I spent Tuesday with a specialist maker of small robot arms, who sells through dealers to labs and training workshops. Their follower arm copies joint angles, and they need the other half: a hand-guided desktop leader arm. The operator holds a grip, moves the arm and works the follower's gripper with finger and thumb. When the hand lets go, the arm holds its pose. Volume is 300 a year.

What they need:
- The follower's joint order and travel: base ±110°, shoulder 0 to 180°, elbow 0 to 270°, wrist pitch ±90°, wrist yaw ±65°, wrist roll ±150°, fingers 0 to 90°.
- It holds any pose for 10 minutes, stretched out level included. It carries only itself.
- At start it moves itself to the follower's pose, a quarter turn within a second at any joint.
- Joint angles in steps of 0.2° or finer, known at switch-on without a homing run.
- Reach of at least 350 mm from shoulder to fingertips, and a mass of at most 1.1 kg.
- Folded, it fits 350 x 200 x 220 mm without its supply lead, and rests there unpowered.
- Their 12 V, 120 W adapter with an XT30 plug, and USB-C for data. Indoors, up to 35 °C.
- A control on the base that holds or frees the pose, and can cut drive power if the PC hangs.
- The base takes their desk clamps, which need 20 mm of clear edge on both sides. It can also be screwed down on their mounting boards: M4 threads in two rows 75 mm apart, at 27.5, 39, 50.5 and 62 mm either side of the centreline.

Dealers do the repairs. They want a failed joint exchanged in half an hour with hand tools. The last arm died when a bought-in assembly was withdrawn, so nothing in this one may hang on a single outside source.

Works cost should stay under €600, for a dealer price near €1,500.

# The design

**What holding a pose costs**

The hard case is the arm stretched out level. From the upper arm outward I allow 0.61 kg, with its centre 0.24 m from the shoulder: 0.61 x 9.81 x 0.24 = 1.4 N m. Friction joints could hold that, but the hand would then fight 1.4 / 0.4 = 3.5 N at the grip all the time. Springs balance some of the weight. Neither can move the arm to the follower's pose, so every joint gets a motor, which also holds.

**One drive, seven times**

Complete servos could be bought, but that is the single source the customer wants to escape. I design the servo from catalogue motors, bearings, pins and plugs.

A stronger shoulder servo would run cooler. It would also need its own gears and moulds for 300 pieces a year. One size, 40 x 20 x 40 mm, makes 2,100 a year, spreads its tooling over all of them and leaves dealers one mechanism to know. The cost aim decides this. The price is a shoulder that works above its rating.

The motor is a 12 V coreless type, 16 x 17 mm, with 17,400 rpm free and 23 mN m at stall. Four spur stages, 54/11 x 52/12 x 38/10 x 33/10, give 266.8 to 1. At 72% efficiency, stall is 0.023 x 266.8 x 0.72 = 4.4 N m; the continuous rating is 0.9 N m. Free speed is 17,400 x 6 / 266.8 = 391°/s. With 1.4 N m on the shoulder about 265°/s remain, enough for the quarter turn.

The motor lies parallel to the output, and the three compound gears share two pins, which keeps the train within 40 mm. The inner pin takes about 740 N at stall, so it is a hardened 2.5 mm roller. Gears are stainless 420. All but the motor pinion and the output gear are hobbed and hardened; the output gear is moulded with its shaft, then hardened at its teeth.

A ring magnet on the inner end of the output shaft faces a 12-bit absolute encoder: 360 / 4,096 = 0.09° a step, with no homing and no gear play in the reading.

**Heat in a held joint**

The winding has 12 / 3.5 = 3.4 Ω. Gear friction helps in a hold, so I estimate 0.6 A at the shoulder: 0.6² x 3.4 = 1.2 W, or 1.5 W with the board. At an estimated 20 K a watt the case rises 30 K, to 65 °C in a 35 °C room. That rules out PLA for the links, so they are PETG, which softens near 80 °C; its creep under warm screws is to be tested. The servo's middle case is milled aluminium, which spreads the heat and fixes the centres of the first and the last gear mesh. The shoulder bracket grips only the servo's nylon ends and leaves at least 0.7 mm of air round the metal. Above the bracket that metal is bare, and 65 °C can burn a resting hand: the bracket's front carries a hot-surface label, a yellow triangle with 12.5 mm sides. A guard would be struck by the folded wrist, whose lug comes within 1.5 mm of the metal. The burn hazard stays open: if the case proves that hot, the wrist must move out to make room for a guard.

**Forks instead of one-sided arms**

A 5 N sideways pull at the grip tilts the shoulder with 5 x 0.4 = 2 N m. An arm on the horn alone would put 2 / 0.01885 = 106 N on each servo bearing. At shoulder, elbow and wrist pitch I use a fork, whose second cheek turns on an idler disc at the servo's rear. With faces 47 mm apart, the couple is 43 N. The idler floats 0.3 mm each way, so the fork slides on and its screws draw the disc out to the cheek.

At wrist yaw, a lug under the wrist carries a flanged bearing on a 5 mm axle. Base, roll and finger joints have only the servo's bearings. Under the shoulder bracket a greased land on the base drum backs the base servo when somebody leans on the arm.

**Folding flat**

The elbow lies 121.6 mm from the shoulder, and the wrist pitch axis 111.3 mm from the elbow. The wrist axis is set 24 mm aside, so the 25 mm deep forearm lies 1 mm above the upper arm. A straight forearm would strike it before 0°. The folded upper arm meets two wings of the shoulder bracket. The grip's weight still puts the centre of mass about 20 mm ahead of the shoulder, so 0.61 x 9.81 x 0.02 = 0.12 N m try to tip the unpowered arm forward, and gear friction has to hold that. Two toes on the bracket meet a lug on the drum just past ±110°. The other limits are in software.

**Two rings from one servo**

A servo for each ring would put more weight at the far end of the arm. One servo turns the finger lever, and two sectors of 22-tooth gears, module 1, on centres 22 mm apart, turn the thumb lever equally the other way. The teeth are printed, so this servo is limited to 1 N m: 1,000 / 11 = 91 N at the teeth. That is 23 MPa, where solid PETG yields near 50; their life needs a test.

**Printed at 300, moulded at 2,100**

Thirteen link, base and grip pieces would need thirteen moulds for 300 sets a year. I print them in PETG, laid so that the layers run along the arm links. Gear deck, top cover and rear covers are moulded in glass-filled nylon, with 0.7° of draft, since 900 to 2,100 a year carry a tool. The rear cover comes in two kinds: four with a pivot, three flat.

**Base, supply and leads**

The plate is 90 x 150 x 10 mm and carries the M4 pattern. Beside the 75 mm drum it leaves 37.5 mm a side for clamps; the button box takes the middle of one side. It stands 4 mm behind the front row of holes, as 10 mm further forward it would block three of them, and the plate's slots end short of it. At the two front holes nearest the drum, a plain wall would leave 3.2 mm where a 7 mm screw head needs 3.5 mm; a 1 mm flute in the wall makes it 4.2 mm. With the arm folded, the shoulder's lead hangs about 30 mm above the button, so a finger comes at it from the side.

A hub board in the drum's rear hood takes USB-C and the 12 V wires. A resettable fuse holds 2 A, the steady rating of the three-pin plugs. One bus chains the seven servos in loops of sleeved lead. A short press on the button holds or frees the pose. Held for a second, it makes the hub's own controller cut all drives, whatever the PC does.

**Assembly and exchange**

Servos are built and addressed first. The drum is screwed to the plate from below, then come the bracket, shoulder servo, upper arm, elbow servo, forearm and wrist pitch servo. The wrist is built aside and slid on, and grip and rings come last. To exchange the elbow servo, a dealer takes out ten fork screws and six mounting screws and pulls two plugs.

**Check against the brief**

- Joint order: met. Travel: to be tested joint by joint with the leads fitted; from the fold, the elbow must lift the grip clear first.
- Ten-minute hold: to be tested. The level arm needs 1.4 N m against a 0.9 N m rating and relies on gear friction. If it overheats, the shoulder needs a balance spring or a stronger servo.
- Quarter turn in a second: to be tested; the sum gives 265°/s at the shoulder.
- Angle steps: met, 0.09° against 0.2°.
- Reach: met, 121.6 + 111.3 + 167 = about 400 mm against 350 mm.
- Mass: met on paper, with a budget of 888 g against 1.1 kg; the first arm must be weighed.
- Folded size: met, about 285 x 150 x 180 mm over the leads, against 350 x 200 x 220 mm.
- Unpowered rest: to be tested; the folded arm relies on gear friction at the shoulder, and needs a catch if it tips.
- Adapter: met in a hold; seven motors at their 0.8 A limit lose 7 x 0.8² x 3.4 = 15 W of its 120 W. Six joint motors starting at once could ask for 6 x 3.5 = 21 A of its 10 A, so the hub must stagger them. Whether the fuse bears the staggered starts is to be tested.
- XT30: met, by the 15 A plug on the supply lead. USB-C: to be tested on the first boards; the drum has the opening for its plug.
- Clamp edges: met, 37.5 mm against 20 mm, but on the button's side only behind the box, where 36 mm of straight edge are left.
- M4 pattern: met. All sixteen holes take a 7 mm screw head, which needs 3.5 mm: the button box leaves 4 mm and the fluted drum 4.2 mm.
- 35 °C: to be tested, as no heat figure is measured.
- Hold, free and cut-off: to be tested on the first boards.
- Half-hour exchange: to be tested.
- Single source: missed so far. The other bought parts are catalogue types, and the servo board has two layouts, one for each of two makes of encoder chip, but the motor still needs a second supplier. A second motor with the same can and shaft must be found, and proved in the servo for speed, torque and heat, before release; the model doesn't have it.
- Cost: not costed; parts, tooling and labour must be added up against €600 before release. One servo size, printed links and moulded covers serve it.

There is no brake, so an unfolded arm can sink when power is cut, onto somebody's hand. Each servo board therefore shorts its motor through a switch that closes without power; even without friction the level arm then sinks at 391 x 1.4 / (0.023 x 266.8) = 89°/s at most. That is still 0.6 m/s at the grip: the blow has to be measured, and a shoulder brake added if it can hurt.

Weak spots still to be mended: the last gear mesh has a finite life under power, and a stall can dent its flanks. At stall the upper output bearing carries about 460 N against a static rating of 440 N. Each servo's peak current must be limited to spare both, as the rings' is, and the mesh's life worked out. The horn has about 0.75° of play, and the freed arm turns its motors through the gears, so its drag in the hand must be tried.

design.py (build123d, millimetres) builds the pieces and their assembly, and ends with product, the parts list, where each made piece names the folder of its shop programs. Its other words: bodies: what moves as one, the first standing still; joins: how the copies of a body hold; joints: a tree, each at 0 in the pose drawn; couples: gears, screws, belts and cables; cables: drawn only; order: each copy with the way it comes from, and how far; show: about six seconds of the product at work; stands: false if it is held, hung or bolted down; mounted: what a wall, door or bench holds; yearly: how many are made in a year; spec: the ratings, loads, sizes and flows of such a product; drives: what moves each axis; tools: tool points with their payload; tolerances: datums, sizes and fits that matter, by piece. Part 1 of 3:

FILE: design.py
"""Pose-holding desktop leader arm: six joints and a finger axis, printed links on seven bus servos."""

from math import acos, copysign, cos, dist, pi, radians, sin, tan

from build123d import *


# ---- Axes. Each link has its origin on its own joint; at rest x is forward and z is up.
SHOULDER_Z = 92.38
UPPER_LENGTH, UPPER_OFFSET = 121.62, 2
FORE_LENGTH, FORE_OFFSET = 108.69, 24
YAW_X = 35  # wrist pitch to wrist yaw
ROLL_X, ROLL_Z = 58, 4  # wrist yaw to the roll face
RING_X, RING_Z = 51.5, 3  # roll face to the face of the finger servo's horn
POSE = {"base": -2, "shoulder": 1, "elbow": 0.8, "pitch": 2.6, "yaw": -4.5, "roll": 6, "rings": 2}  # degrees from the folded rest
TRAVEL = {"base": (-110, 110), "shoulder": (0, 180), "elbow": (0, 270), "pitch": (-90, 90), "yaw": (-65, 65), "roll": (-150, 150), "rings": (0, 90)}

# ---- Servo. The output axis is z, the rear face is z = 0 and the body reaches toward -x.
SERVO_L, SERVO_W, SERVO_H, SERVO_R = 40, 20, 40, 1
NOSE = 10.4  # output axis to the near end
TAIL, MID_X = SERVO_L - NOSE, NOSE - SERVO_L / 2
CASE_Z, DECK_Z, COVER_Z, HORN_Z = 4.7, 22.2, 24.6, 43.5  # the three seams, and the horn's face
CORNERS = [(MID_X + x, y) for x in (-17.8, 17.8) for y in (-7.8, 7.8)]  # the four long screws
MOUNTS = [(-20, -7), (-20, 7), (-27, 0)]  # the three mounting screws of a face
DRAFT, COVER_WALL, COVER_ROOF, COVER_FLOOR, ROOM_CORNER = 0.7, 1, 1.8, 1.6, 4.9
PILOT, CASE_HOLE, CLEAR, MOUNT_DEPTH = 1.6, 2.2, 2.3, 5.6  # holes for 2 mm screws
CASE_SCREW_Z, CASE_SCREW_L = 1.8, 30
PEGS, PEG_L, LIP_H = [(-12, -7.6), (-12, 7.6)], 1.2, 1  # dowel holes through the middle case, and the deck's lip inside the top cover
PILOT_PLAY, SLIP, MOUTH = 0.04, 0.02, 0.3  # play of a moulded pilot, play of an anodised seat, and a seat's lead-in
GATE_AT, GATE_D, GATE_SINK = (-6, 6), 2.8, 0.6  # dimple in the top cover, under the horn, which takes the gate's vestige
WEB_Z = 15.6  # from here up the middle case is solid, and holds the lower bearing and the inner pin
GROOVE_Z, GROOVE_PITCH, GROOVES = 9.6, 3, 4  # cooling grooves round the corners
GROOVE_W, GROOVE_DEPTH, GROOVE_L, GROOVE_R = 1.2, 0.5, 2.6, 4  # length at full depth, and the radius of its run-out
SOCKET_X, SOCKET_W, SOCKET_H, SOCKET_L = -1.85, 9.9, 5.4, 6  # PH series, 3 pins at 2.0, side entry
PLUG_W, PLUG_H, PLUG_L, PLUG_IN, PLUG_Z = 7.8, 4.5, 6.8, 4.6, 2.4  # JST PHR-3, and its middle above the board
PLUG_NOSE, PLUG_KEY, BARE_D = (6.8, 3.8), 1.6, 1.2  # and one wire of a bus lead
BOARD_Z, BOARD_T = 10.2, 1
BAY_X, BAY_STEP, BAY_R = -9.7, 5.9, 1.6  # electronics bay: its wall to the motor, and where it narrows between the screws
BAY_LOW, BAY_HIGH = (9.2, 8.8, 5.5), (8.4, 8, 4.7)  # end, half width and narrow half width, under and over the board's ledge
WIRE_WAY_W, WIRE_WAY_H = 4, 3
BOARD_POSTS = [(7.4, 0), (-8.2, -6), (-8.2, 6)]
LEAD_X, LEAD_Y = BAY_X + 1.5, 1  # where the motor's leads meet the board
STAGES = [  # module, pinion, wheel, pressure angle, then (shift, thinning of every tooth) for the pinion and for the wheel: 266.8 to 1
    (0.3, 11, 54, 20, (0.4, 0.04), (-0.4, 0.04)),
    (0.3, 12, 52, 20, (0.6, 0.01), (-0.55, 0.08)),  # the larger shift leaves the first pinion a rim round the inner pin
    (0.4, 10, 38, 25, (0.2, 0.02), (-0.2, 0.02)),
    (0.5, 10, 33, 25, (0.2, 0.02), (-0.2, 0.02))]
PINIONS = [(m, teeth, pressure, *cut) for m, teeth, _, pressure, cut, _ in STAGES]
WHEELS = [(m, teeth, pressure, *cut) for m, _, teeth, pressure, _, cut in STAGES]
TIP_CLEAR = 0.02  # taken off the tips: the first mesh then bears 0.07 of error between its centres, and its fits add up to 0.05
SPANS = [m * (pinion + wheel) / 2 for m, pinion, wheel, *_ in STAGES]
INNER_X = -SPANS[3]  # pin of the first and the third gear
OUTER_X = INNER_X - SPANS[1]  # pin of the second gear
MOTOR_X = INNER_X - SPANS[0]
MOTOR_D, MOTOR_SEAT, MOTOR_L, MOTOR_SHAFT = 16, 16.05, 17, 2
MOTOR_PINION_Z, MOTOR_PINION_L = 22.9, 1.7
INNER_PIN_D, OUTER_PIN_D, PIN_PLAY, PRESS = 2.5, 2, 0.03, 0.02  # gear pins, the play of the bores that run on them, and the interference of a press fit
GEARS = [(23.05, 1.2, 5.7, 3.2), (26.8, 1.4, 4.4, 3.8), (28.8, 2, 6.85, 4.75)]  # compound gears: foot, wheel's width, height, seat
HUBS = [(INNER_PIN_D, PRESS, 0.1), (OUTER_PIN_D, 0.025, 0.15), (INNER_PIN_D, 0.025, 0.15)]  # each pinion's pin, and its seat's interference and lead-in
SPLINED = {1: (3.5, 3), 2: (4.4, 3.8)}  # second and third gear, whose pinion's teeth run on through the wheel: the wheel's drilled hole, and the pinion's round foot
THRUST = 0.2  # each pinion stands this far out under its wheel; with all end play taken up, gears that don't mesh stay as far apart
GEAR_FLOOR, BRIDGE_Z, CAVE_Z, CAVE_D, BRIDGE_D, WELL_R = 23, 26.8, 24.8, 5.6, 8.4, 8.5  # gear deck
WELL_SLIDE = 1.6  # the first gear slides this far to get under the bridge
OUTER_PIN_Z, OUTER_PIN_L, INNER_PIN_Z, INNER_PIN_L = 25.4, 12, 18.9, 19.8
PIN_DRILL, PIN_DRILL_Z = INNER_PIN_D - 0.1, 18.3  # the drilled hole under the inner pin's reamed seat
PIN_MOUTH, PIN_WAY = 0.1, INNER_PIN_D + 0.2  # that seat's lead-in, short of the motor's, and the pin's hole in the deck
PIN_BUSH_Z, PIN_BUSH_D, PIN_BUSH_L = 35.7, 5, 3.2  # of the inner pin's 740 N at stall the bush takes 540 and the middle case 200
END_PLAY, BEARING_FLOAT = 0.1, 0.1  # over the second gear, and on each side of the lower bearing
SPLINE = (0.22, 25, 20, 0.1)  # standard servo spline: 6 across, 25 teeth, M3 centre screw
SHAFT_Z, OUTPUT_Z, SHAFT_TOP, SHAFT_NECK, SHAFT_D = 16, 31.3, 43.3, 4.6, 5.2
OUTPUT_W, WHEEL_DISH, HUB_D, CENTRE_THREAD = 4.2, (6.1, 2), 7.8, 7  # the dish's radius and depth
LOW_BEARING, TOP_BEARING = (4, 11, 4), (6, 13, 3.5)  # 694 and 618/6: bore, outside, width
LOW_BEARING_Z, TOP_BEARING_Z, RING_LEDGE = 16.6, 35.7, 0.8  # and the shoulder that an outer ring stops on
MAGNET_D, MAGNET_BORE, MAGNET_H, SPIGOT_D, SPIGOT_L = 6, 2, 3, 1.9, 1.2  # the encoder's ring magnet, centred on the shaft's end
HORN_D, HORN_T, HORN_PCD = 20, 3, 16  # eight M2 holes
HORN_DRILL, HORN_MOUTH = 5, 0.7  # the hole that is broached, and its lead-in
HORN_HUB = HORN_Z - HORN_T - TOP_BEARING_Z - TOP_BEARING[2]
POST_D, POST_PILOT, IDLER_BORE, IDLER_Z = 6, 2.1, 6.2, -3.5  # rear pivot, and the idler's face
IDLER_FLOAT = 0.3  # each way along the pivot: a fork slides on with this play, and its screws draw the idler out to the cheek
POST_L = IDLER_FLOAT - IDLER_Z

# ---- What the printed pieces share
FIT, SIDE_FIT = 0.1, 0.15  # play at each face, and at each side, of a servo
LINK_R, EDGE_R, LEAD_IN = 12.5, 2, 0.5
FORK_IN, FORK_OUT = (HORN_Z - IDLER_Z) / 2, 27.5
SOCKET_OUT = 24.5
HEAD_BORE, HORN_HOLE, HORN_FLOOR = 4.4, 2.4, 1.6  # counterbore and hole (ISO 273 medium) of an M2 screw, and what is left under its head
CUP_ARC, CUP_W, CUP_H = 70, 2, 1  # inside each cheek of a fork: stops it on the rim of horn or idler, and centres it
CHEEK_FLOOR, WALL_FLOOR = 1.6, 1.4  # from a servo's face to the heads of its mounting screws
SLIDE_W, SLIDE_DEPTH = 10, 2.2  # groove that passes the horn's centre screw
HEAD_ROOM = 7.6  # recess over the horn's centre screw
HORN_ROOM = HORN_D + 1

# ---- Base
PLATE_REAR, PLATE_W, PLATE_T, PLATE_CORNER = -52.5, 150, 10, 10
PLATE_HOLE, PLATE_HOLES = 4.4, [(x, side * (27.5 + 11.5 * k)) for x in (-45, 30) for side in (-1, 1) for k in range(4)]
SLOT_W, PLATE_SLOTS = 5, [(43, -42, -10), (54.5, -29, -8), (66, -17, -7)]  # radius, and the two ends in degrees from across; they end short of the button box
DRUM_R, DRUM_TOP, DRUM_WALL = 37.5, 52.8, 3
FLUTE_D = 8.4  # round the two plate holes nearest the drum: lets a 7 mm screw head pass its wall
DRUM_SCREWS, DRUM_SCREW_Z = [(x, y) for x in (-22, 22) for y in (-22, 22)], 4
HOOD_W, HOOD_TOP, HOOD_WALL, HOOD_BLEND = 33, 28.5, 2.4, 10
STOP_L, STOP_W, STOP_H = 8, 5, 5
LAND_D, LAND_GAP = 34, 0.5  # greased thrust land under the bracket, which backs the base bearings when the arm is leaned on
ROOF_SAG = 0.2  # the drum's roof is printed on supports and hangs this much lower, so the base servo's screws are sunk as much deeper
WINDOW_X, WINDOW_Z, WINDOW_SIZE = 3.5, 42, 10
HUB_X, HUB_Z, HUB_L, HUB_W, HUB_T = -32.3, 14, 35, 26, 1.6  # hub board
HUB_HOLES = [(x, y) for x in (-13.5, 14.5) for y in (-10, 10)]
HUB_SOCKETS_X, HUB_POWER_X, POWER_Y = (9.4, 15), -6, 2.5  # on the hub board: the bus socket, the button's socket and the supply wires
HUB_SOCKET = (7.9, 6, 4.5)  # JST B3B-PH-K, top entry: width, height, depth
LAMP_X, POWER_Z, WIRE_D = -46, 23, 1.9  # in the hood: the lamp's hole, and where the supply wires leave
USB_WAY_W, USB_WAY_TOP = 13, 20.8  # passes a USB-C plug, 12.4 x 6.5
BRACKET_Z = PLATE_T + HORN_Z
BRACKET_TOP, BRACKET_X, BRACKET_CHEEK, BRACKET_FRONT = 75.8, 18, 11.2, 19.5
WING, WING_Z = [(-11.2, 24.5), (-16, 28.2), (-23, 21.5), (-16, 16)], (61.5, 66, 79.8)
TOE, TOE_H = [(9, 22), (14.2, 29.3), (21, 24.2), (16, 17)], 2.8
WAVE_Z, WAVES = 69, [(6.5, 2.6), (11.6, 3.4), (17, 4.3)]  # vents in the bracket's front: place and half height
AIR_GAP = 0.6  # round the shoulder servo's warm middle case; the bracket grips only its nylon covers
LABEL_SIDE, LABEL_T, LABEL_Z = 12.5, 0.2, 55  # hot-surface label on the bracket's front, under the vents

# ---- Button box. Its origin is under the button, on the plate.
BUTTON_X, BUTTON_Y, BUTTON_BOX, BUTTON_WALL = 11, 55, (30, 28, 10), 1.6  # clear of the screw heads in the plate's front row
BUTTON_WINDOW, BUTTON_LAMP, BUTTON_LAMP_D, BUTTON_SOCKET = 8, (4.5, 8.5), 1.6, (3.2, -9.4)
BUTTON_BOARD_Z, BUTTON_POST_D, BUTTON_SCREW_Z = 2.4, 4.4, 8
BUTTON_POSTS, BUTTON_FEET = [(-11, 0), (11, 0)], [(-5, -11.4), (-5, 11.4)]  # hold its board, and hold it on the plate
SWITCH_W, SWITCH_BODY, SWITCH_H, SWITCH_KNOB, SWITCH_TRAVEL = 12, 3.5, 8.5, 6.8, 0.3  # tactile switch 12 x 12 x 8.5
SWITCH_PINS, SWITCH_PIN_L, SWITCH_HOLE = [(x, y) for x in (-6.25, 6.25) for y in (-2.5, 2.5)], 3.5, 1.2

# ---- Arm. Plans are half outlines, (x, half width).
UPPER_END, UPPER_CHEEK = -106.3, 22.3
UPPER_PLAN = [(UPPER_END - 5, UPPER_CHEEK), (-95, UPPER_CHEEK), (-89.5, 24.3), (-82.5, 24.3), (-57.5, 9.5), (-48.5, 9.5), (-39, FORK_OUT), (15, FORK_OUT)]
UPPER_GAP = [(-43, 7), (-34, FORK_IN), (20, FORK_IN)]
UPPER_WINDOW = [(-88, 19.5), (-59, 0)]
UPPER_LUG = 10
FORE_END, CRANK_TOP, CRANK_LOW = 94.7, 42, 60  # the crank's two edges rise at these angles
FORE_PLAN = [(-15, FORK_OUT), (20.5, FORK_OUT), (34.5, 4.5), (76, SOCKET_OUT), (88.7, SOCKET_OUT), (FORE_END + 6, 19.5)]
FORE_GAP = [(-20, FORK_IN), (15.5, FORK_IN), (26, 5)]
FORE_WINDOW = [(45, 0), (75.5, 20)]
WRIST_GAP, WRIST_FRONT, WRIST_TOP, WRIST_LOW, WRIST_BEVEL = 20, 27.7, 9.5, -13.3, 2.5
BARREL_R, BARREL_TOP, NECK_W = 11.2, 15.9, 17
CROSS_Z, CROSS_SEAT, YAW_SCREW_L = 10.3, 8.2, 12
AXLE_D, AXLE_L, LUG_BEARING = 5, 32, (5, 13, 4)  # flanged bearing F695
COLLAR_W, COLLAR_REAR, COLLAR_FRONT, COLLAR_Z, COLLAR_TOP = 25.4, -13, 34, 16.6, 35.2
EAR_R, EAR_Z, EARS, EAR_SCREW_Z = 4, 11.4, [(x, y) for x in (10.7, 34.7) for y in (-15.2, 15.2)], 32.6
COLLAR_WINDOWS, COLLAR_WINDOW_Z, COLLAR_WINDOW_H = [(-3.5, 9), (22.5, 5)], 26, 12
CAMERA_HOLES, CAMERA_HOLE_D = [(-3.5, 25.6), (3.5, 25.6)], 2.5
CRADLE_REAR, CRADLE_FRONT, CRADLE_LOW = 11.5, ROLL_X - 0.5, -28.4
CRADLE_WINDOW = [(16.8, 8.8), (39.4, 8.8), (52.5, -1.8), (34.3, -26), (16.8, -1.8)]
CRADLE_EYES = [[(19.8, -17), (19.8, -19.4), (21.5, -19.4)], [(49, -17), (49, -19.4), (47.3, -19.4)]]
LUG_R, LUG_LOW, LUG_TOP = 10.6, -18, -13.8

# ---- Grip
BOX_REAR, BOX_FRONT, BOX_W, BOX_LOW, BOX_TOP = 5, RING_X - 0.5, 46, -12, 17
STAR_X, STAR_PITCH, STAR_R = 28, 11.4, 5.5
STAR_TIP = 0.4  # the stars' points are rounded for the nozzle
SECTOR_M, SECTOR_TEETH = 1, 22
SECTOR_PRESSURE, SECTOR_THINNER, SECTOR_DEPTH = 25, 0.08, 0.85  # stub teeth with round roots
FINGER_Y = MID_X
THUMB_Y = FINGER_Y + SECTOR_M * SECTOR_TEETH
LEVER_T, LEVER_W, LEVER_L, LEVER_EDGE = 7, 18, 59.5, 0.6
RING_R, RING_OUT, EYE_D, EYE_OUT = 18.5, 1.5, 21.5, 3.5  # ring and finger hole, and how far out of the lever's line each lies
THIMBLE_D, FINGER_THIMBLE, THUMB_THIMBLE = 26, 2.5, 8.5  # the collar behind each ring, and its two lengths
BUSH_D, BUSH_FLANGE, BUSH_THREAD, BUSH_DRILL = 4.5, (9, 1), 5.8, 6.6  # the thumb lever's pivot; its flange lies between the housing's wall and the servo
PIVOT_BORE, PIVOT_PLAY, THRUST_D = 4.55, 0.05, 9.6  # the lever's reamed bore, its play to the boss behind it, and that boss
HEAD_PLAY = 0.25  # between the thumb lever and its screw's head
BUSH_L = HORN_Z - SERVO_H + LEVER_T + HEAD_PLAY
HANDLE_SCREWS, HANDLE_SCREW_Z = [(22, 0), (37, 0)], -9.6
DOWEL_X, DOWEL_D, DOWEL_L, DOWEL_IN = 29.5, 3, 8, 5  # locates the handle
HANDLE_ROWS = [  # z, rear, front, half width, slope of the section
    (BOX_LOW, 15.5, 44, 10.5, 0), (-20, 14.4, 42.6, 10.3, -0.1), (-30, 13.2, 40.5, 10, -0.35), (-39, 12.4, 38.6, 10, -0.55),
    (-42, 10.8, 38.2, 10.8, -0.6), (-44.5, 8, 37.8, 11.9, -0.55), (-48, 6, 37.4, 12.4, -0.45), (-56, 4, 36.8, 12.5, -0.2),
    (-66, 1.9, 35.8, 12.5, 0), (-73, 0.7, 34, 12.4, 0), (-79, -0.4, 31.4, 12.2, 0), (-85, -1.4, 31.4, 12.1, 0),
    (-90, -2.2, 31.8, 12.1, 0), (-96, -3.2, 28.6, 11.9, 0), (-102, -4.3, 29, 11.8, 0.06), (-108, -5.5, 29.6, 11.7, 0.14),
    (-113, -6.3, 28.8, 11.3, 0.18), (-115.8, -5.8, 27, 10.1, 0.19), (-117.2, -4, 24.6, 8.2, 0.19)]
HEEL_NOTCH = [(-1, -124), (15.5, -113), (30, -119), (30, -124)]


# ---- Shared features

def on_circle(angles, radius=HORN_PCD / 2):
    return [(radius * cos(radians(a)), radius * sin(radians(a))) for a in angles]


def both_sides(half):
    """A closed outline from its half at +y."""
    return [(x, y) for x, y in half] + [(x, -y) for x, y in reversed(half) if y]


def outline(points, radius=0, plane=Plane.XY):
    """A polygon, its corners rounded."""
    if sum(a[0] * b[1] - a[1] * b[0] for a, b in zip(points, points[1:] + points[:1])) < 0:
        points = points[::-1]
    with BuildSketch(plane) as sketch:
        with BuildLine():
            Polyline(*points, close=True)
        make_face()
        if radius:
            fillet(sketch.vertices(), radius)
    return sketch.sketch


def discs(plane, points, d):
    with BuildSketch(plane) as sketch:
        with Locations(*points):
            Circle(d / 2)
    return sketch.sketch


def drill(plane, points, d, depth, taper=0):
    """Holes from the plane along its normal, or against it if the depth is negative."""
    extrude(discs(plane, points, d), abs(depth), dir=plane.z_dir * copysign(1, depth), taper=taper, mode=Mode.SUBTRACT)


def boss(plane, points, d, height, taper=0):
    extrude(discs(plane, points, d), abs(height), dir=plane.z_dir * copysign(1, height), taper=taper)


def mouth(plane, points, d, depth):
    """The 45 degree lead-in of holes, signed as for drill."""
    drill(plane, points, d + 2 * abs(depth), depth, 45)


def block(x, y, z, mode=Mode.ADD):
    """A box between two values on each axis."""
    with Locations((sum(x) / 2, sum(y) / 2, sum(z) / 2)):
        Box(abs(x[1] - x[0]), abs(y[1] - y[0]), abs(z[1] - z[0]), mode=mode)


def level(z):
    return Plane.XY.offset(z)


def turned(points, mode=Mode.ADD):
    """Revolves an outline of (radius, z) about z."""
    revolve(outline(points, plane=Plane.XZ), Axis.Z, mode=mode)


def flank(m, teeth, pressure, shift, thinner, depth=1):
    """(radius, half the tooth's angle) where the root's round ends, and at the foot, middle and tip of the involute."""
    pressure, pitch = radians(pressure), m * teeth / 2
    base, toe, tip = pitch * cos(pressure), pitch + m * (shift - depth), pitch + m * (shift + depth) - TIP_CLEAR
    half = (m * (pi / 2 + 2 * shift * tan(pressure)) - thinner) / (2 * pitch) + tan(pressure) - pressure
    foot = max(base, toe)
    return [(r, half - tan(a := acos(base / max(r, base))) + a) for r in (toe, foot, (foot + tip) / 2, tip)]


def toothed(m, teeth, pressure, shift, thinner, depth=1, plane=Plane.XY, phase=0):
    """A spur gear's outline, with a tooth on x and fully rounded roots."""
    toe, foot, middle, tip = flank(m, teeth, pressure, shift, thinner, depth)
    root, edges = (toe[0] - m / 4, pi / teeth), []
    for k in range(teeth):
        def at(point, side, tooth=k):
            angle = 2 * pi * (tooth + phase) / teeth + side * point[1]
            return point[0] * cos(angle), point[0] * sin(angle)
        radial = foot[0] - toe[0] > 0.02
        for side in (-1, 1):
            edges += [Edge.make_line(at(toe, side), at(foot, side))] if radial else []
            edges.append(Edge.make_three_point_arc(at(foot if radial else toe, side), at(middle, side), at(tip, side)))
        edges += [Edge.make_line(at(tip, -1), at(tip, 1)), Edge.make_three_point_arc(at(toe, 1), at(root, 1), at(toe, -1, k + 1))]
    return plane * Face(Wire(edges))


def spline_bore():
    """Corners of the broached hole that takes the output spline."""
    toe, _, _, tip = flank(*SPLINE, -0.03)
    corners = [(toe[0], -toe[1]), (tip[0] + 0.04, -tip[1] - 0.008), (tip[0] + 0.04, tip[1] + 0.008), (toe[0], toe[1])]
    return [(r * cos(2 * pi * k / SPLINE[1] + a), r * sin(2 * pi * k / SPLINE[1] + a)) for k in range(SPLINE[1]) for r, a in corners]


# ---- The servo's pieces

def servo_plan(z):
    with BuildSketch(level(z)) as sketch:
        with Locations((MID_X, 0)):
            RectangleRounded(SERVO_L, SERVO_W, SERVO_R)
    return sketch.sketch


def room_plan(z, inset=0):
    """The inside of a cover at its rim, clear of the corner screws."""
    x, y = SERVO_L / 2 - COVER_WALL, SERVO_W / 2 - COVER_WALL
    half = [(MID_X - x, y - ROOM_CORNER), (MID_X - x + ROOM_CORNER, y), (MID_X + x - ROOM_CORNER, y), (MID_X + x, y - ROOM_CORNER)]
    plan = outline(both_sides(half), 1, level(z))
    return offset(plan, -inset, mode=Mode.PRIVATE) if inset else plan


def cover_room(z, depth):
    """The hollow of a cover, from its rim at z."""
    with BuildPart(mode=Mode.PRIVATE) as room:
        extrude(room_plan(z), abs(depth), dir=(0, 0, copysign(1, depth)), taper=DRAFT)
        fillet(room.faces().sort_by(Axis.Z)[-1 if depth > 0 else 0].edges(), 0.5)
    return room.part


def bay(sizes, z, play=0):
    """The electronics bay, which narrows between two corner screws."""
    end, half, narrow = sizes
    with BuildSketch(level(z)) as sketch:
        with Locations(((BAY_X + BAY_STEP) / 2, 0)):
            RectangleRounded(BAY_STEP - BAY_X - 2 * play, 2 * (half - play), BAY_R)
        with Locations((end / 2, 0)):
            RectangleRounded(end - 2 * play, 2 * (narrow - play), BAY_R)
        if play:
            fillet([v for v in sketch.vertices() if abs(v.X - BAY_STEP + play) < 0.01 and abs(v.Y) < narrow], 1)
    return sketch.sketch


def corner_grooves(z):
    with BuildSketch(level(z)) as sketch:
        with Locations((MID_X, 0)):
            with GridLocations(SERVO_L, SERVO_W, 2, 2):
                Rectangle(2 * GROOVE_L, 2 * GROOVE_L)
            RectangleRounded(SERVO_L - 2 * GROOVE_DEPTH, SERVO_W - 2 * GROOVE_DEPTH, SERVO_R, mode=Mode.SUBTRACT)
            out = 2 * (GROOVE_R - GROOVE_DEPTH)
            with GridLocations(SERVO_L - 2 * GROOVE_L, SERVO_W + out, 2, 2):
                Circle(GROOVE_R)
            with GridLocations(SERVO_L + out, SERVO_W - 2 * GROOVE_L, 2, 2):
                Circle(GROOVE_R)
    return sketch.sketch


def make_middle_case():
    """It sets the centres of the first and the last mesh: motor, inner pin and lower bearing are all seated in it."""
    top, pin_r = level(DECK_Z), PIN_DRILL / 2
    with BuildPart() as case:
        extrude(servo_plan(CASE_Z), DECK_Z - CASE_Z)
        for x, d, z, lead in ((MOTOR_X, MOTOR_SEAT, CASE_Z, MOUTH), (0, LOW_BEARING[1] + SLIP, LOW_BEARING_Z - BEARING_FLOAT, MOUTH),
                              (INNER_X, INNER_PIN_D + SLIP, INNER_PIN_Z, PIN_MOUTH)):
            drill(top, [(x, 0)], d, z - DECK_Z)
            mouth(top, [(x, 0)], d, -lead)
        with Locations((INNER_X, 0, PIN_DRILL_Z)):
            Cylinder(pin_r, INNER_PIN_Z - PIN_DRILL_Z, align=(Align.CENTER, Align.CENTER, Align.MIN), mode=Mode.SUBTRACT)
            Cone(0, pin_r, pin_r * tan(radians(20)), align=(Align.CENTER, Align.CENTER, Align.MAX), mode=Mode.SUBTRACT)
        drill(top, [(0, 0)], LOW_BEARING[1] - 2 * RING_LEDGE, WEB_Z - DECK_Z)
        drill(top, CORNERS + PEGS, CASE_HOLE, CASE_Z - DECK_Z)
        extrude(bay(BAY_HIGH, CASE_Z), WEB_Z - CASE_Z, mode=Mode.SUBTRACT)
        extrude(bay(BAY_LOW, CASE_Z), BOARD_Z + BOARD_T - CASE_Z, mode=Mode.SUBTRACT)
        block((MOTOR_X, 0), (-WIRE_WAY_W / 2, WIRE_WAY_W / 2), (CASE_Z, CASE_Z + WIRE_WAY_H), Mode.SUBTRACT)
        half = SOCKET_W / 2 + FIT
        block((SOCKET_X - half, SOCKET_X + half), (-SERVO_W, SERVO_W), (CASE_Z, BOARD_Z + FIT), Mode.SUBTRACT)
        for k in range(GROOVES):
            extrude(corner_grooves(GROOVE_Z + k * GROOVE_PITCH), GROOVE_W / 2, both=True, mode=Mode.SUBTRACT)
    return case.part


def pilots(z, points, d, height):
    """Round pilots on the face at z, with a lead-in; d is their seat's."""
    lead = copysign(MOUTH, height)
    boss(level(z), points, d - PILOT_PLAY, height - lead)
    boss(level(z + height - lead), points, d - PILOT_PLAY, lead, 45)


def make_gear_deck():
    """A ring in the bearing's seat and a peg place it on the middle case; its two lips place the top cover."""
    ring = LOW_BEARING_Z + LOW_BEARING[2] + BEARING_FLOAT - DECK_Z
    with BuildPart() as deck:
        extrude(servo_plan(DECK_Z), COVER_Z - DECK_Z, taper=DRAFT)
        extrude(room_plan(COVER_Z, PILOT_PLAY / 2), LIP_H, dir=(0, 0, 1), taper=DRAFT)
        chamfer(deck.faces().sort_by(Axis.Z)[-1].edges(), MOUTH)
        extrude(room_plan(COVER_Z, 0.95), LIP_H, dir=(0, 0, 1), mode=Mode.SUBTRACT)
        block((INNER_X - WELL_R / 2, INNER_X + WELL_R / 2 + WELL_SLIDE), (-SERVO_W, SERVO_W), (COVER_Z, COVER_Z + LIP_H), Mode.SUBTRACT)
        boss(level(COVER_Z), [(OUTER_X, 0)], BRIDGE_D, BRIDGE_Z - COVER_Z, DRAFT)  # carries the outer pin over the motor pinion
        pilots(DECK_Z, [(0, 0)], LOW_BEARING[1] + SLIP, ring)
        drill(level(DECK_Z), [(0, 0)], LOW_BEARING[1] - 2.2, ring)
        pilots(DECK_Z, PEGS[:1], CASE_HOLE, -PEG_L)
        with BuildSketch(level(GEAR_FLOOR)):
            SlotCenterPoint((INNER_X + WELL_SLIDE / 2, 0), (INNER_X, 0), 2 * WELL_R)
        extrude(amount=BRIDGE_Z - GEAR_FLOOR, taper=-DRAFT, mode=Mode.SUBTRACT)
        drill(level(DECK_Z), [(MOTOR_X, 0)], CAVE_D, CAVE_Z - DECK_Z, 2 * DRAFT)
        boss(level(CAVE_Z), [(OUTER_X, 0)], CAVE_D - 0.8, BRIDGE_Z - CAVE_Z, DRAFT)
        drill(level(DECK_Z), [(0, 0)], SHAFT_D + 0.4, COVER_Z - DECK_Z)
        drill(level(OUTER_PIN_Z), [(OUTER_X, 0)], OUTER_PIN_D, BRIDGE_Z - OUTER_PIN_Z)
        drill(level(DECK_Z), [(INNER_X, 0)], PIN_WAY, COVER_Z - DECK_Z)
        drill(level(DECK_Z), CORNERS, CASE_HOLE, COVER_Z - DECK_Z)
    return deck.part


def make_top_cover():
    roof = SERVO_H - COVER_ROOF
    outer_seat = GEARS[1][0] + GEARS[1][2] + END_PLAY
    seats = [  # x, the boss's face, bore and floor; bearing and bush stand proud, so that the third gear doesn't rub on the cover
        (0, TOP_BEARING_Z + THRUST, TOP_BEARING[1] - 2 * PRESS, TOP_BEARING_Z + TOP_BEARING[2]),
        (INNER_X, PIN_BUSH_Z + THRUST, PIN_BUSH_D - 2 * PRESS, PIN_BUSH_Z + PIN_BUSH_L), (OUTER_X, outer_seat, OUTER_PIN_D, OUTER_PIN_Z + OUTER_PIN_L + 0.2)]
    with BuildPart() as cover:
        extrude(servo_plan(COVER_Z), SERVO_H - COVER_Z, taper=DRAFT)
        chamfer(cover.faces().sort_by(Axis.Z)[-1].edges(), 0.4)
        add(cover_room(COVER_Z, roof - COVER_Z), mode=Mode.SUBTRACT)
        for (x, z, _, _), d in zip(seats, (TOP_BEARING[1] + 2.8, PIN_BUSH_D + 2.8, 5.6)):
            boss(level(roof), [(x, 0)], d, z - roof, DRAFT)
        boss(level(roof), MOUNTS, 4.2, -4.8, DRAFT)
        for x, z, d, floor in seats:
            drill(level(z), [(x, 0)], d, floor - z)
            mouth(level(z), [(x, 0)], d, MOUTH)
        drill(level(SERVO_H), [(0, 0)], TOP_BEARING[1] - 2 * RING_LEDGE, -COVER_ROOF)
        drill(level(SERVO_H), MOUNTS, PILOT, -MOUNT_DEPTH)
        drill(level(SERVO_H), [GATE_AT], GATE_D, -GATE_SINK, 20)
        drill(level(COVER_Z), CORNERS, PILOT + 0.1, CASE_SCREW_Z + CASE_SCREW_L + 0.8 - COVER_Z, DRAFT)
    return cover.part


def head_notches():
    """The rear cover's corners are set back for the heads of the long screws."""
    with BuildSketch(level(CASE_SCREW_Z)) as sketch:
        with Locations(*[(x + copysign(2, x - MID_X), y + copysign(2, y)) for x, y in CORNERS]):
            RectangleRounded(8.2, 8.2, 2.1)
    return sketch.sketch


def rear_cover(pivot):
    with BuildPart() as cover:
        extrude(servo_plan(CASE_Z), CASE_Z, dir=(0, 0, -1), taper=DRAFT)
        chamfer(cover.faces().sort_by(Axis.Z)[0].edges(), 0.5)
        add(cover_room(CASE_Z, COVER_FLOOR - CASE_Z), mode=Mode.SUBTRACT)
        extrude(head_notches(), CASE_SCREW_Z, dir=(0, 0, -1), mode=Mode.SUBTRACT)
        boss(level(COVER_FLOOR), BOARD_POSTS, 2, BOARD_Z - COVER_FLOOR, DRAFT)
        with BuildSketch(level(COVER_FLOOR)):  # two ribs carry the pegs
            with Locations(*PEGS):
                Rectangle(2.4, 4)
        extrude(amount=CASE_Z - COVER_FLOOR, taper=DRAFT)
        pilots(CASE_Z, PEGS, CASE_HOLE, PEG_L)
        drill(level(CASE_SCREW_Z), CORNERS, CASE_HOLE, CASE_Z - CASE_SCREW_Z)
        if pivot:
            boss(level(COVER_FLOOR), MOUNTS, 4.2, CASE_Z - COVER_FLOOR, DRAFT)
            drill(level(0), MOUNTS, PILOT, CASE_Z)
            boss(level(0), [(0, 0)], POST_D + 3, IDLER_Z + HORN_T + IDLER_FLOAT)
            boss(level(0), [(0, 0)], POST_D, -POST_L)
            chamfer(cover.faces().sort_by(Axis.Z)[0].edges(), MOUTH)
            drill(level(-POST_L), [(0, 0)], POST_PILOT, POST_L + COVER_FLOOR)
    return cover.part


def make_pivot_cover():
    return rear_cover(pivot=True)


def make_flat_cover():
    return rear_cover(pivot=False)


def make_motor_pinion():
    with BuildPart() as pinion:
        extrude(toothed(*PINIONS[0]), MOTOR_PINION_L, dir=(0, 0, 1))
        drill(level(0), [(0, 0)], MOTOR_SHAFT, MOTOR_PINION_L)
    return pinion.part


def compound_pinion(k):
    """Teeth above a seat for the wheel; it runs on a pin. A splined seat is the same teeth with their tips ground down."""
    (_, width, height, seat), (pin_d, tight, lead) = GEARS[k], HUBS[k]
    shoulder = THRUST + width
    with BuildPart() as pinion:
        if k in SPLINED:
            foot, r = SPLINED[k][1] / 2, (seat + tight) / 2
            extrude(toothed(*PINIONS[k + 1]), height, dir=(0, 0, 1))
            turned([(foot, 0), (foot, THRUST), (r - lead, THRUST), (r, THRUST + lead), (r, shoulder), (seat, shoulder), (seat, 0)], Mode.SUBTRACT)
        else:
            boss(level(0), [(0, 0)], seat + tight, shoulder)
            chamfer(pinion.faces().sort_by(Axis.Z)[0].edges(), lead)
            extrude(toothed(*PINIONS[k + 1], plane=level(shoulder)), height - shoulder, dir=(0, 0, 1))
        drill(level(0), [(0, 0)], pin_d + PIN_PLAY, height)
    return pinion.part


def wheel_bore(k):
    """Round, or broached to the pinion's unthinned teeth: tight on their ground tips, and driven by their flanks."""
    with BuildSketch() as sketch:
        Circle(GEARS[k][3] / 2)
        if k in SPLINED:
            add(toothed(*PINIONS[k + 1][:-1], 0), mode=Mode.INTERSECT)
            Circle(SPLINED[k][0] / 2)
    return sketch.sketch


def compound_wheel(k):
    _, width, _, seat = GEARS[k]
    with BuildPart() as wheel:
        extrude(toothed(*WHEELS[k]), width, dir=(0, 0, 1))
        extrude(wheel_bore(k), width, dir=(0, 0, 1), mode=Mode.SUBTRACT)
        hole = SPLINED[k][0] if k in SPLINED else seat
        mouth(level(width), [(0, 0)], hole, (hole - seat - MOUTH) / 2)
    return wheel.part


def make_first_pinion():
    return compound_pinion(0)


def make_second_pinion():
    return compound_pinion(1)


def make_third_pinion():
    return compound_pinion(2)


def make_first_wheel():
    return compound_wheel(0)


def make_second_wheel():
    return compound_wheel(1)


def make_third_wheel():
    return compound_wheel(2)


def make_pin_bush():
    with BuildPart() as bush:
        boss(level(0), [(0, 0)], PIN_BUSH_D, PIN_BUSH_L)
        drill(level(0), [(0, 0)], INNER_PIN_D, PIN_BUSH_L)
        mouth(level(0), [(0, 0)], INNER_PIN_D, MOUTH)
    return bush.part


def output_gear(stock=0.0):
    """Wheel, shaft and spline in one; with stock it is the moulding, which leaves that much to grind on both bearing seats and on the magnet's spigot."""
    spigot, journal, neck, seat = SPIGOT_D / 2, LOW_BEARING[0] / 2, SHAFT_NECK / 2, TOP_BEARING[0] / 2
    shoulder, spline_z, wheel_top, foot = LOW_BEARING_Z + LOW_BEARING[2], TOP_BEARING_Z + TOP_BEARING[2], OUTPUT_Z + OUTPUT_W, SHAFT_Z - SPIGOT_L - stock
    dish_r, dish_z = WHEEL_DISH[0], wheel_top - WHEEL_DISH[1]
    with BuildPart() as gear:
        turned([(0, foot), (spigot + stock, foot), (spigot + stock, SHAFT_Z), (journal - MOUTH, SHAFT_Z), (journal + stock, SHAFT_Z + MOUTH + stock),
                (journal + 2 * stock, shoulder), (neck, shoulder), (neck + 0.05, CAVE_Z), (SHAFT_D / 2, OUTPUT_Z), (HUB_D / 2, OUTPUT_Z),
                (HUB_D / 2, TOP_BEARING_Z), (seat + 1.7 * stock, TOP_BEARING_Z), (seat + stock, spline_z), (0, spline_z)])
        extrude(toothed(*WHEELS[3], plane=level(OUTPUT_Z)), OUTPUT_W, dir=(0, 0, 1))
        turned([(HUB_D / 2, wheel_top), (HUB_D / 2 + 0.4, dish_z), (dish_r - 0.4, dish_z), (dish_r, wheel_top)], Mode.SUBTRACT)
        extrude(toothed(*SPLINE, 0, plane=level(spline_z)), SHAFT_TOP - spline_z, dir=(0, 0, 1))
        turned([(seat - MOUTH, SHAFT_TOP), (seat, SHAFT_TOP - MOUTH), (seat, SHAFT_TOP)], Mode.SUBTRACT)
        if stock:
            drill(level(SHAFT_TOP), [(0, 0)], 2.3, -CENTRE_THREAD - 1.5, DRAFT)
        else:
            drill(level(SHAFT_TOP), [(0, 0)], 3, -CENTRE_THREAD)
            drill(level(SHAFT_TOP), [(0, 0)], 2.5, -CENTRE_THREAD - 1.5)
    return gear.part


def make_output_gear():
    return output_gear()


def horn_disc():
    r = HORN_D / 2
    turned([(0, 0), (r - 0.3, 0), (r, 0.3), (r, HORN_T - 0.3), (r - 0.3, HORN_T), (0, HORN_T)])
    drill(level(0), on_circle(range(0, 360, 45)), 2, HORN_T)


def make_horn():
    with BuildPart() as horn:
        horn_disc()
        boss(level(0), [(0, 0)], HUB_D, -HORN_HUB)
        extrude(outline(spline_bore(), plane=level(-HORN_HUB)), HORN_HUB + HORN_T, dir=(0, 0, 1), mode=Mode.SUBTRACT)
        mouth(level(-HORN_HUB), [(0, 0)], HORN_DRILL, HORN_MOUTH)
    return horn.part


def make_idler():
    with BuildPart() as idler:
        horn_disc()
        drill(level(0), [(0, 0)], IDLER_BORE, HORN_T)
    return idler.part


def make_servo_board():
    with BuildPart() as board:
        extrude(bay(BAY_LOW, 0, play=0.15), BOARD_T)
    return board.part


def make_hub_board():
    with BuildPart() as board:
        with BuildSketch():
            RectangleRounded(HUB_L, HUB_W, 2)
        extrude(amount=HUB_T)
        drill(level(0), HUB_HOLES, CASE_HOLE, HUB_T)
        drill(level(0), [(HUB_POWER_X, side * POWER_Y) for side in (-1, 1)], 1.6, HUB_T)
    return board.part


def make_button_board():
    with BuildPart() as board:
        with BuildSketch():
            RectangleRounded(*(size - 2 * BUTTON_WALL - 0.4 for size in BUTTON_BOX[:2]), 1)
            with Locations(*BUTTON_FEET):
                Circle(BUTTON_POST_D / 2 + 0.3, mode=Mode.SUBTRACT)
        extrude(amount=HUB_T)
        drill(level(0), BUTTON_POSTS, CASE_HOLE, HUB_T)
        drill(level(0), SWITCH_PINS, SWITCH_HOLE, HUB_T)
    return board.part


# ---- Bought parts

def make_motor_can():
    """Front face at z = 0. The magnet hangs inside the rotor's bell."""
    r, shaft = MOTOR_D / 2, MOTOR_SHAFT / 2 + 0.04
    with BuildPart() as can:
        turned([(0, -MOTOR_L), (r - 0.3, -MOTOR_L), (r, 0.3 - MOTOR_L), (r, -0.3), (r - 0.3, 0), (2.5, 0), (2.5, 0.6), (shaft, 0.6), (shaft, -13.6),
                (6.1, -13.6), (6.1, -1.5), (7.2, -1.5), (7.2, -15.2), (0, -15.2)])
    return can.part


def make_motor_rotor():
    shaft, top = (MOTOR_SHAFT + PRESS) / 2, MOTOR_PINION_Z + MOTOR_PINION_L - DECK_Z
    with BuildPart() as rotor:
        turned([(0, -15), (7, -15), (7, -2), (6.3, -2), (6.3, -13.8), (shaft, -13.8), (shaft, top), (0, top)])
    return rotor.part


def bearing_ring(sizes, outer, flange=0):
    bore, outside, width = sizes
    split = bore / 2 + (outside - bore) * 0.16
    with BuildPart() as ring:
        boss(level(0), [(0, 0)], outside if outer else 2 * split, width)
        if flange:
            boss(level(0), [(0, 0)], outside + 2 * flange, flange)
        drill(level(0), [(0, 0)], 2 * split + 0.1 if outer else bore, width)
    return ring.part


def make_magnet():
    with BuildPart() as magnet:
        boss(level(0), [(0, 0)], MAGNET_D, MAGNET_H)
        drill(level(0), [(0, 0)], MAGNET_BORE, MAGNET_H)
        fillet(magnet.edges().filter_by(GeomType.CIRCLE), 0.2)
    return magnet.part


def make_switch_body():
    half = SWITCH_W / 2
    with BuildPart() as body:
        block((-half, half), (-half, half), (0, SWITCH_BODY))
        drill(level(SWITCH_BODY), [(0, 0)], SWITCH_KNOB + 0.2, -1.3)
        for x, y in SWITCH_PINS:
            block((x - 0.15, x + 0.15), (y - 0.5, y + 0.5), (-SWITCH_PIN_L, 1.3))
            block((copysign(half, x), x), (y - 0.5, y + 0.5), (1, 1.3))
    return body.part


def make_switch_button():
    with BuildPart() as button:
        boss(level(SWITCH_BODY - 0.8), [(0, 0)], SWITCH_KNOB, SWITCH_H - SWITCH_BODY + 0.8)
        fillet(button.faces().sort_by(Axis.Z)[-1].edges(), 1.5)
    return button.part


def pin(d, length):
    with BuildPart() as part:
        boss(level(0), [(0, 0)], d, length)
        chamfer(part.edges().filter_by(GeomType.CIRCLE), min(0.1 * d, 0.1 * length))
    return part.part


def screw(d, length, head, height, key=0, dome=0.0, point=0.0):
    """With a hexagon socket of that key, or else a cross recess; point is the length of a thread-forming tip."""
    tip = 0.2 if point else 0.38 * d
    with BuildPart() as part:
        turned([(0, -length), (tip, -length), (d / 2, (point or 0.12 * d) - length), (d / 2, 0), (head / 2, 0), (head / 2, height), (0, height)])
        fillet(part.faces().sort_by(Axis.Z)[-1].outer_wire().edges(), dome or 0.1 * d)
        with BuildSketch(level(height)):
            if key:
                RegularPolygon(key / 2, 6, major_radius=False)
            else:
                Rectangle(d, d / 4)
                Rectangle(d / 4, d)
        extrude(amount=-0.55 * height, mode=Mode.SUBTRACT)
    return part.part


def insert(d, length):
    with BuildPart() as part:
        boss(level(0), [(0, 0)], d + 1, -length)
        drill(level(0), [(0, 0)], d, -length)
    return part.part


def plug_nose(height, grip=0.0, mode=Mode.ADD):
    """The part of a plug that enters its socket, with the rib that keys it."""
    half, rise = PLUG_NOSE[0] / 2 + grip, PLUG_NOSE[1] / 2
    block((-half, half), (-PLUG_IN, 0), (PLUG_Z - rise, PLUG_Z + rise), mode)
    block((-PLUG_KEY / 2, PLUG_KEY / 2), (-PLUG_IN, 0), (PLUG_Z, height), mode)


def socket(width, length, height, foot=0):
    """Its mouth is at y = 0 and looks along +y; one for side entry stands on the board at z = 0."""
    with BuildPart() as part:
        block((-width / 2, width / 2), (-length, 0), (foot, foot + height))
        plug_nose(foot + height, mode=Mode.SUBTRACT)
    return part.part

def make_bus_plug():
    with BuildPart() as plug:
        plug_nose(PLUG_Z + PLUG_H / 2, PRESS)
        block((-PLUG_W / 2, PLUG_W / 2), (0, PLUG_L - PLUG_IN), (PLUG_Z - PLUG_H / 2, PLUG_Z + PLUG_H / 2))
    return plug.part


def make_cable_tie():
    """Drawn tight round both supply wires, which run along z."""
    with BuildPart() as tie:
        with BuildSketch():
            SlotOverall(2 * WIRE_D + 2, WIRE_D + 2)
            with Locations((WIRE_D + 2.2, 0)):
                RectangleRounded(3.6, 4.2, 0.5)
            SlotOverall(2 * WIRE_D, WIRE_D, mode=Mode.SUBTRACT)
        extrude(amount=2.5)
    return tie.part


def make_heat_label():
    """Stuck on the shoulder bracket; its lower edge is at y = 0."""
    with BuildPart() as label:
        half = LABEL_SIDE / 2
        extrude(outline([(-half, 0), (half, 0), (0, LABEL_SIDE * sin(radians(60)))], 1), LABEL_T, dir=(0, 0, 1))
    return label.part


def make_power_plug():
    """XT30 male: its mouth is at z = 0, its solder cups at +z."""
    with BuildPart() as plug:
        body = [(-5.1, -2.6), (3.6, -2.6), (5.1, -1.1), (5.1, 1.1), (3.6, 2.6), (-5.1, 2.6)]
        extrude(outline(body, 0.4), 11.5, dir=(0, 0, 1))
        extrude(outline([(x - copysign(0.6, x), y - copysign(0.6, y)) for x, y in body]), 6.5, dir=(0, 0, 1), mode=Mode.SUBTRACT)
        boss(level(1), [(-POWER_Y, 0), (POWER_Y, 0)], 2, 12.5)
    return plug.part


# ---- Where each servo lies in the link that holds its case

BASE_SERVO = Plane((0, 0, PLATE_T), x_dir=(-1, 0, 0), z_dir=(0, 0, 1))
SHOULDER_SERVO = Plane((0, SERVO_H / 2, SHOULDER_Z), x_dir=(0, 0, 1), z_dir=(0, -1, 0))
ELBOW_SERVO = Plane((-UPPER_LENGTH, SERVO_H / 2, UPPER_OFFSET), x_dir=(-1, 0, 0), z_dir=(0, -1, 0))
PITCH_SERVO = Plane((FORE_LENGTH, SERVO_H / 2, FORE_OFFSET), x_dir=(1, 0, 0), z_dir=(0, -1, 0))
YAW_SERVO = Plane((0, 0, BARREL_TOP + HORN_Z), x_dir=(-1, 0, 0), z_dir=(0, 0, -1))
ROLL_SERVO = Plane((ROLL_X - HORN_Z, 0, ROLL_Z), x_dir=(0, 0, 1), z_dir=(1, 0, 0))
RING_SERVO = Plane((RING_X - HORN_Z, FINGER_Y, RING_Z), x_dir=(0, -1, 0), z_dir=(1, 0, 0))
UPPER_HOLES, FORE_HOLES, WRIST_HOLES = range(90, 271, 45), range(-45, 136, 45), range(-90, 91, 45)  # degrees up from +x
QUARTERS, EIGHTHS = range(45, 360, 90), range(0, 360, 45)


def mount_seats(servo, cheeks, sunk=0):
    """The planes under the heads of a servo's mounting screws: on its top face, or on both between two cheeks."""
    if not cheeks:
        return [servo.offset(SERVO_H + WALL_FLOOR - sunk)]
    return [servo.offset(SERVO_H + CHEEK_FLOOR), Plane(servo.offset(-CHEEK_FLOOR).origin, x_dir=servo.x_dir, z_dir=-servo.z_dir)]


def cheek_seats(angles):
    """The plane under the heads of each cheek's screws, and their places in it."""
    return [(Plane((0, side * (FORK_IN + HORN_FLOOR), 0), x_dir=(1, 0, 0), z_dir=(0, side, 0)), on_circle([-side * a for a in angles])) for side in (-1, 1)]


def screw_holes(seat, points, below, above=8, hole=HORN_HOLE):
    drill(seat, points, hole, -below)
    drill(seat, points, HEAD_BORE, above)


def servo_socket(servo, cheeks, x=(-TAIL - FIT, NOSE + FIT), y=None, mounts=MOUNTS, sunk=0):
    """The pocket for a servo and the holes of its mounting screws. Without cheeks the top face lies against the wall."""
    with Locations(servo):
        block(x, y or (-SERVO_W / 2 - SIDE_FIT, SERVO_W / 2 + SIDE_FIT), (-FIT, SERVO_H + FIT) if cheeks else (-2 * FIT, SERVO_H), Mode.SUBTRACT)
    for seat in mount_seats(servo, cheeks, sunk):
        screw_holes(seat, mounts, CHEEK_FLOOR, hole=CLEAR)


def lead_in(plane, width, height):
    """Chamfers the mouth of a pocket; the plane lies in the mouth and looks out of it."""
    with BuildSketch(plane.offset(-LEAD_IN)) as inner:
        Rectangle(width, height)
    with BuildSketch(plane) as outer:
        Rectangle(width + 2 * LEAD_IN, height + 2 * LEAD_IN)
    loft([inner.sketch.face(), outer.sketch.face()], mode=Mode.SUBTRACT)


def radial_plane(angle):
    """Through a fork's axis, with its x so many degrees up from +x."""
    (x, z), = on_circle([angle], 1)
    return Plane((0, 0, 0), x_dir=(x, 0, z), z_dir=(-z, 0, x))


def fork(angles):
    """Five screw holes and a cup in each cheek; opposite them a ramp that leads the servo in, and the groove that passes its centre screws."""
    rim = HORN_D / 2 + FIT
    for side in (-1, 1):
        cup = [(rim, side * FORK_IN), (rim, side * (FORK_IN - CUP_H)), (rim + CUP_W / 2, side * (FORK_IN - CUP_H)), (rim + CUP_W, side * FORK_IN)]
        revolve(outline(cup, plane=radial_plane(angles[2] + CUP_ARC / 2)), Axis.Y, CUP_ARC)
    for seat, points in cheek_seats(angles):
        screw_holes(seat, points, HORN_FLOOR)
    ramp = both_sides([(rim, FORK_IN), (LINK_R + LEAD_IN, FORK_IN + 3 * LEAD_IN)])
    extrude(outline(ramp, plane=radial_plane(angles[2] + 180)), LINK_R, both=True, mode=Mode.SUBTRACT)
    with BuildSketch(Plane.XZ) as groove:
        with Locations(Rot(0, 0, angles[2] + 180)):
            SlotCenterPoint((LINK_R, 0), (0, 0), SLIDE_W)
    extrude(groove.sketch, FORK_IN + SLIDE_DEPTH, both=True, mode=Mode.SUBTRACT)


def round_flanks(link, radius, end=None):
    """Rounds the edges between a link's two flanks and the faces that run across it."""
    across = [f for f in link.faces() if all(abs(f.normal_at(u, u).Y) < 1e-4 for u in (0.3, 0.7))]
    flanks = [f for f in link.faces() if f not in across]
    rims = {e for f in across for e in f.edges()} & {e for f in flanks for e in f.edges()}
    fillet([e for e in rims if end is None or abs(e.center().X - end) > 0.01], radius)


# ---- Printed pieces

def plate_slots():
    with BuildSketch() as sketch:
        for radius, start, end in PLATE_SLOTS:
            for side in (-1, 1):
                with BuildLine(mode=Mode.PRIVATE) as arc:
                    CenterArc((0, 0), radius, side * (90 - start), side * (start - end))
                SlotArc(arc.line.edge(), SLOT_W)
    return sketch.sketch


BUTTON_SEAT = Plane((BUTTON_X, BUTTON_Y, BUTTON_SCREW_Z), x_dir=(1, 0, 0), z_dir=(0, 0, -1))


def make_base_plate():
    posts = [(HUB_X + x, y) for x, y in HUB_HOLES]
    with BuildPart() as plate:
        y, c = PLATE_W / 2, PLATE_CORNER
        extrude(outline(both_sides([(PLATE_REAR, y - c), (PLATE_REAR + c, y), (DRUM_R - c, y), (DRUM_R, y - c)]), 4), PLATE_T, dir=(0, 0, 1))
        chamfer(plate.faces().sort_by(Axis.Z)[0].edges(), 0.4)
        extrude(plate_slots(), PLATE_T, dir=(0, 0, 1), mode=Mode.SUBTRACT)
        drill(level(0), PLATE_HOLES, PLATE_HOLE, PLATE_T)
        drill(level(DRUM_SCREW_Z), DRUM_SCREWS, 3.4, PLATE_T)
        drill(level(DRUM_SCREW_Z), DRUM_SCREWS, 6.4, -PLATE_T)
        drill(level(PLATE_T), [(0, 0)], POST_D + 5, -POST_L - 1)  # room for the servo's rear pivot
        with BuildSketch(level(PLATE_T)):  # two arcs centre the drum
            Circle(DRUM_R - DRUM_WALL - 0.2)
            Circle(DRUM_R - DRUM_WALL - 2.6, mode=Mode.SUBTRACT)
            Rectangle(28, 2 * DRUM_R, mode=Mode.INTERSECT)
        extrude(amount=2)
        boss(level(PLATE_T), posts, 5, HUB_Z - PLATE_T)
        drill(level(HUB_Z), posts, PILOT, -6)
        screw_holes(BUTTON_SEAT, BUTTON_FEET, PLATE_T - BUTTON_SCREW_Z, BUTTON_SCREW_Z, CLEAR)  # under the button box
    return plate.part


def make_button_box():
    """Open below; its board hangs from two posts."""
    length, width, height = BUTTON_BOX
    roof, board_top = height - BUTTON_WALL, BUTTON_BOARD_Z + HUB_T
    with BuildPart() as box:
        with BuildSketch():
            RectangleRounded(length, width, 1.4)
        extrude(amount=height)
        fillet(box.faces().sort_by(Axis.Z)[-1].edges(), 1.2)
        block((BUTTON_WALL - length / 2, length / 2 - BUTTON_WALL), (BUTTON_WALL - width / 2, width / 2 - BUTTON_WALL), (0, roof), Mode.SUBTRACT)
        for points, z in ((BUTTON_FEET, 0), (BUTTON_POSTS, board_top)):
            boss(level(z), points, BUTTON_POST_D, roof - z)
            drill(level(z), points, PILOT, 5)
        with BuildSketch(level(roof)):
            Rectangle(BUTTON_WINDOW, BUTTON_WINDOW)
            with Locations(BUTTON_SOCKET):
                Rectangle(HUB_SOCKET[0] + 0.6, HUB_SOCKET[2] + 0.6)
            with Locations(BUTTON_LAMP):
                Circle(BUTTON_LAMP_D / 2)
        extrude(amount=BUTTON_WALL, mode=Mode.SUBTRACT)
    return box.part


def make_base_drum():
    roof, inside = PLATE_T + SERVO_H, DRUM_R - DRUM_WALL
    rear = Plane((PLATE_REAR, 0, 0), x_dir=(0, 1, 0), z_dir=(1, 0, 0))
    with BuildPart() as drum:
        block((PLATE_REAR, 0), (-HOOD_W / 2, HOOD_W / 2), (PLATE_T, HOOD_TOP))
        fillet([e for e in drum.edges() if e.center().Z > PLATE_T + 1 and e.center().X < -1], 3)
        boss(level(PLATE_T), [(0, 0)], 2 * DRUM_R, DRUM_TOP - PLATE_T)
        fillet([e for e in drum.edges(Select.NEW) if e.center().Z > PLATE_T + 1], HOOD_BLEND)
        fillet(drum.faces().sort_by(Axis.Z)[-1].edges(), EDGE_R)
        with BuildSketch(level(DRUM_TOP - EDGE_R)):  # stop for the bracket's toes
            with Locations((STOP_L / 2 - DRUM_R + 0.2, 0)):
                RectangleRounded(STOP_L, STOP_W, 1)
        extrude(amount=STOP_H + EDGE_R)
        fillet(drum.faces().sort_by(Axis.Z)[-1].edges(), 0.8)
        with BuildSketch(level(PLATE_T)) as room:  # its four screw posts blend into the wall
            Circle(inside)
            with Locations(*DRUM_SCREWS):
                Circle(4.5, mode=Mode.SUBTRACT)
            fillet([v for v in room.vertices() if min(dist((v.X, v.Y), p) for p in DRUM_SCREWS) < 5 and dist((v.X, v.Y), (0, 0)) > inside - 0.01], 1.5)
        extrude(amount=SERVO_H, mode=Mode.SUBTRACT)
        block((PLATE_REAR + HOOD_WALL, 0), (HOOD_WALL - HOOD_W / 2, HOOD_W / 2 - HOOD_WALL), (PLATE_T, HOOD_TOP - HOOD_WALL), Mode.SUBTRACT)
        drill(level(PLATE_T), DRUM_SCREWS, 4, 7)
        block((-NOSE - 3, TAIL + 3), (-SERVO_W / 2 - 3, SERVO_W / 2 + 3), (roof - 18, roof))  # collar round the servo
        servo_socket(BASE_SERVO, cheeks=False, sunk=ROOF_SAG)
        lead_in(Plane((-MID_X, 0, roof - 18), x_dir=(1, 0, 0), z_dir=(0, 0, -1)), SERVO_L + 2 * FIT, SERVO_W + 2 * SIDE_FIT)
        boss(level(DRUM_TOP), [(0, 0)], LAND_D, BRACKET_Z - LAND_GAP - DRUM_TOP)
        drill(level(roof), [(0, 0)], HORN_ROOM, BRACKET_Z - roof)
        half = WINDOW_SIZE / 2
        block((WINDOW_X - half, WINDOW_X + half), (inside - 3, DRUM_R), (WINDOW_Z - half, WINDOW_Z + half), Mode.SUBTRACT)
        drill(level(PLATE_T), [p for p in PLATE_HOLES if dist(p, (0, 0)) < DRUM_R + FLUTE_D / 2], FLUTE_D, DRUM_TOP - PLATE_T)
        drill(level(HOOD_TOP + 1), [(LAMP_X, 0)], 5, -HOOD_WALL - 1)  # the hub's lamp is seen through this
        with BuildSketch(rear):  # open to the rim, so that the drum lifts off the wired board
            with Locations((0, PLATE_T)):
                RectangleRounded(USB_WAY_W, 2 * (USB_WAY_TOP - PLATE_T), 2)
                RectangleRounded(2 * WIRE_D + 0.6, 2 * (POWER_Z + WIRE_D / 2 + 0.3 - PLATE_T), 1)
        extrude(amount=HOOD_WALL, mode=Mode.SUBTRACT)
    return drum.part


def waves():
    with BuildSketch(Plane.YZ.offset(BRACKET_X)) as sketch:
        with Locations((0, WAVE_Z)):
            Circle(2.4)
        for y, half in WAVES:
            for side in (-1, 1):
                with BuildLine(mode=Mode.PRIVATE) as arc:
                    ThreePointArc((side * (y - 0.4), WAVE_Z - half), (side * (y + 0.2), WAVE_Z), (side * (y - 0.4), WAVE_Z + half))
                SlotArc(arc.line.edge(), 2.6)
    return sketch.sketch
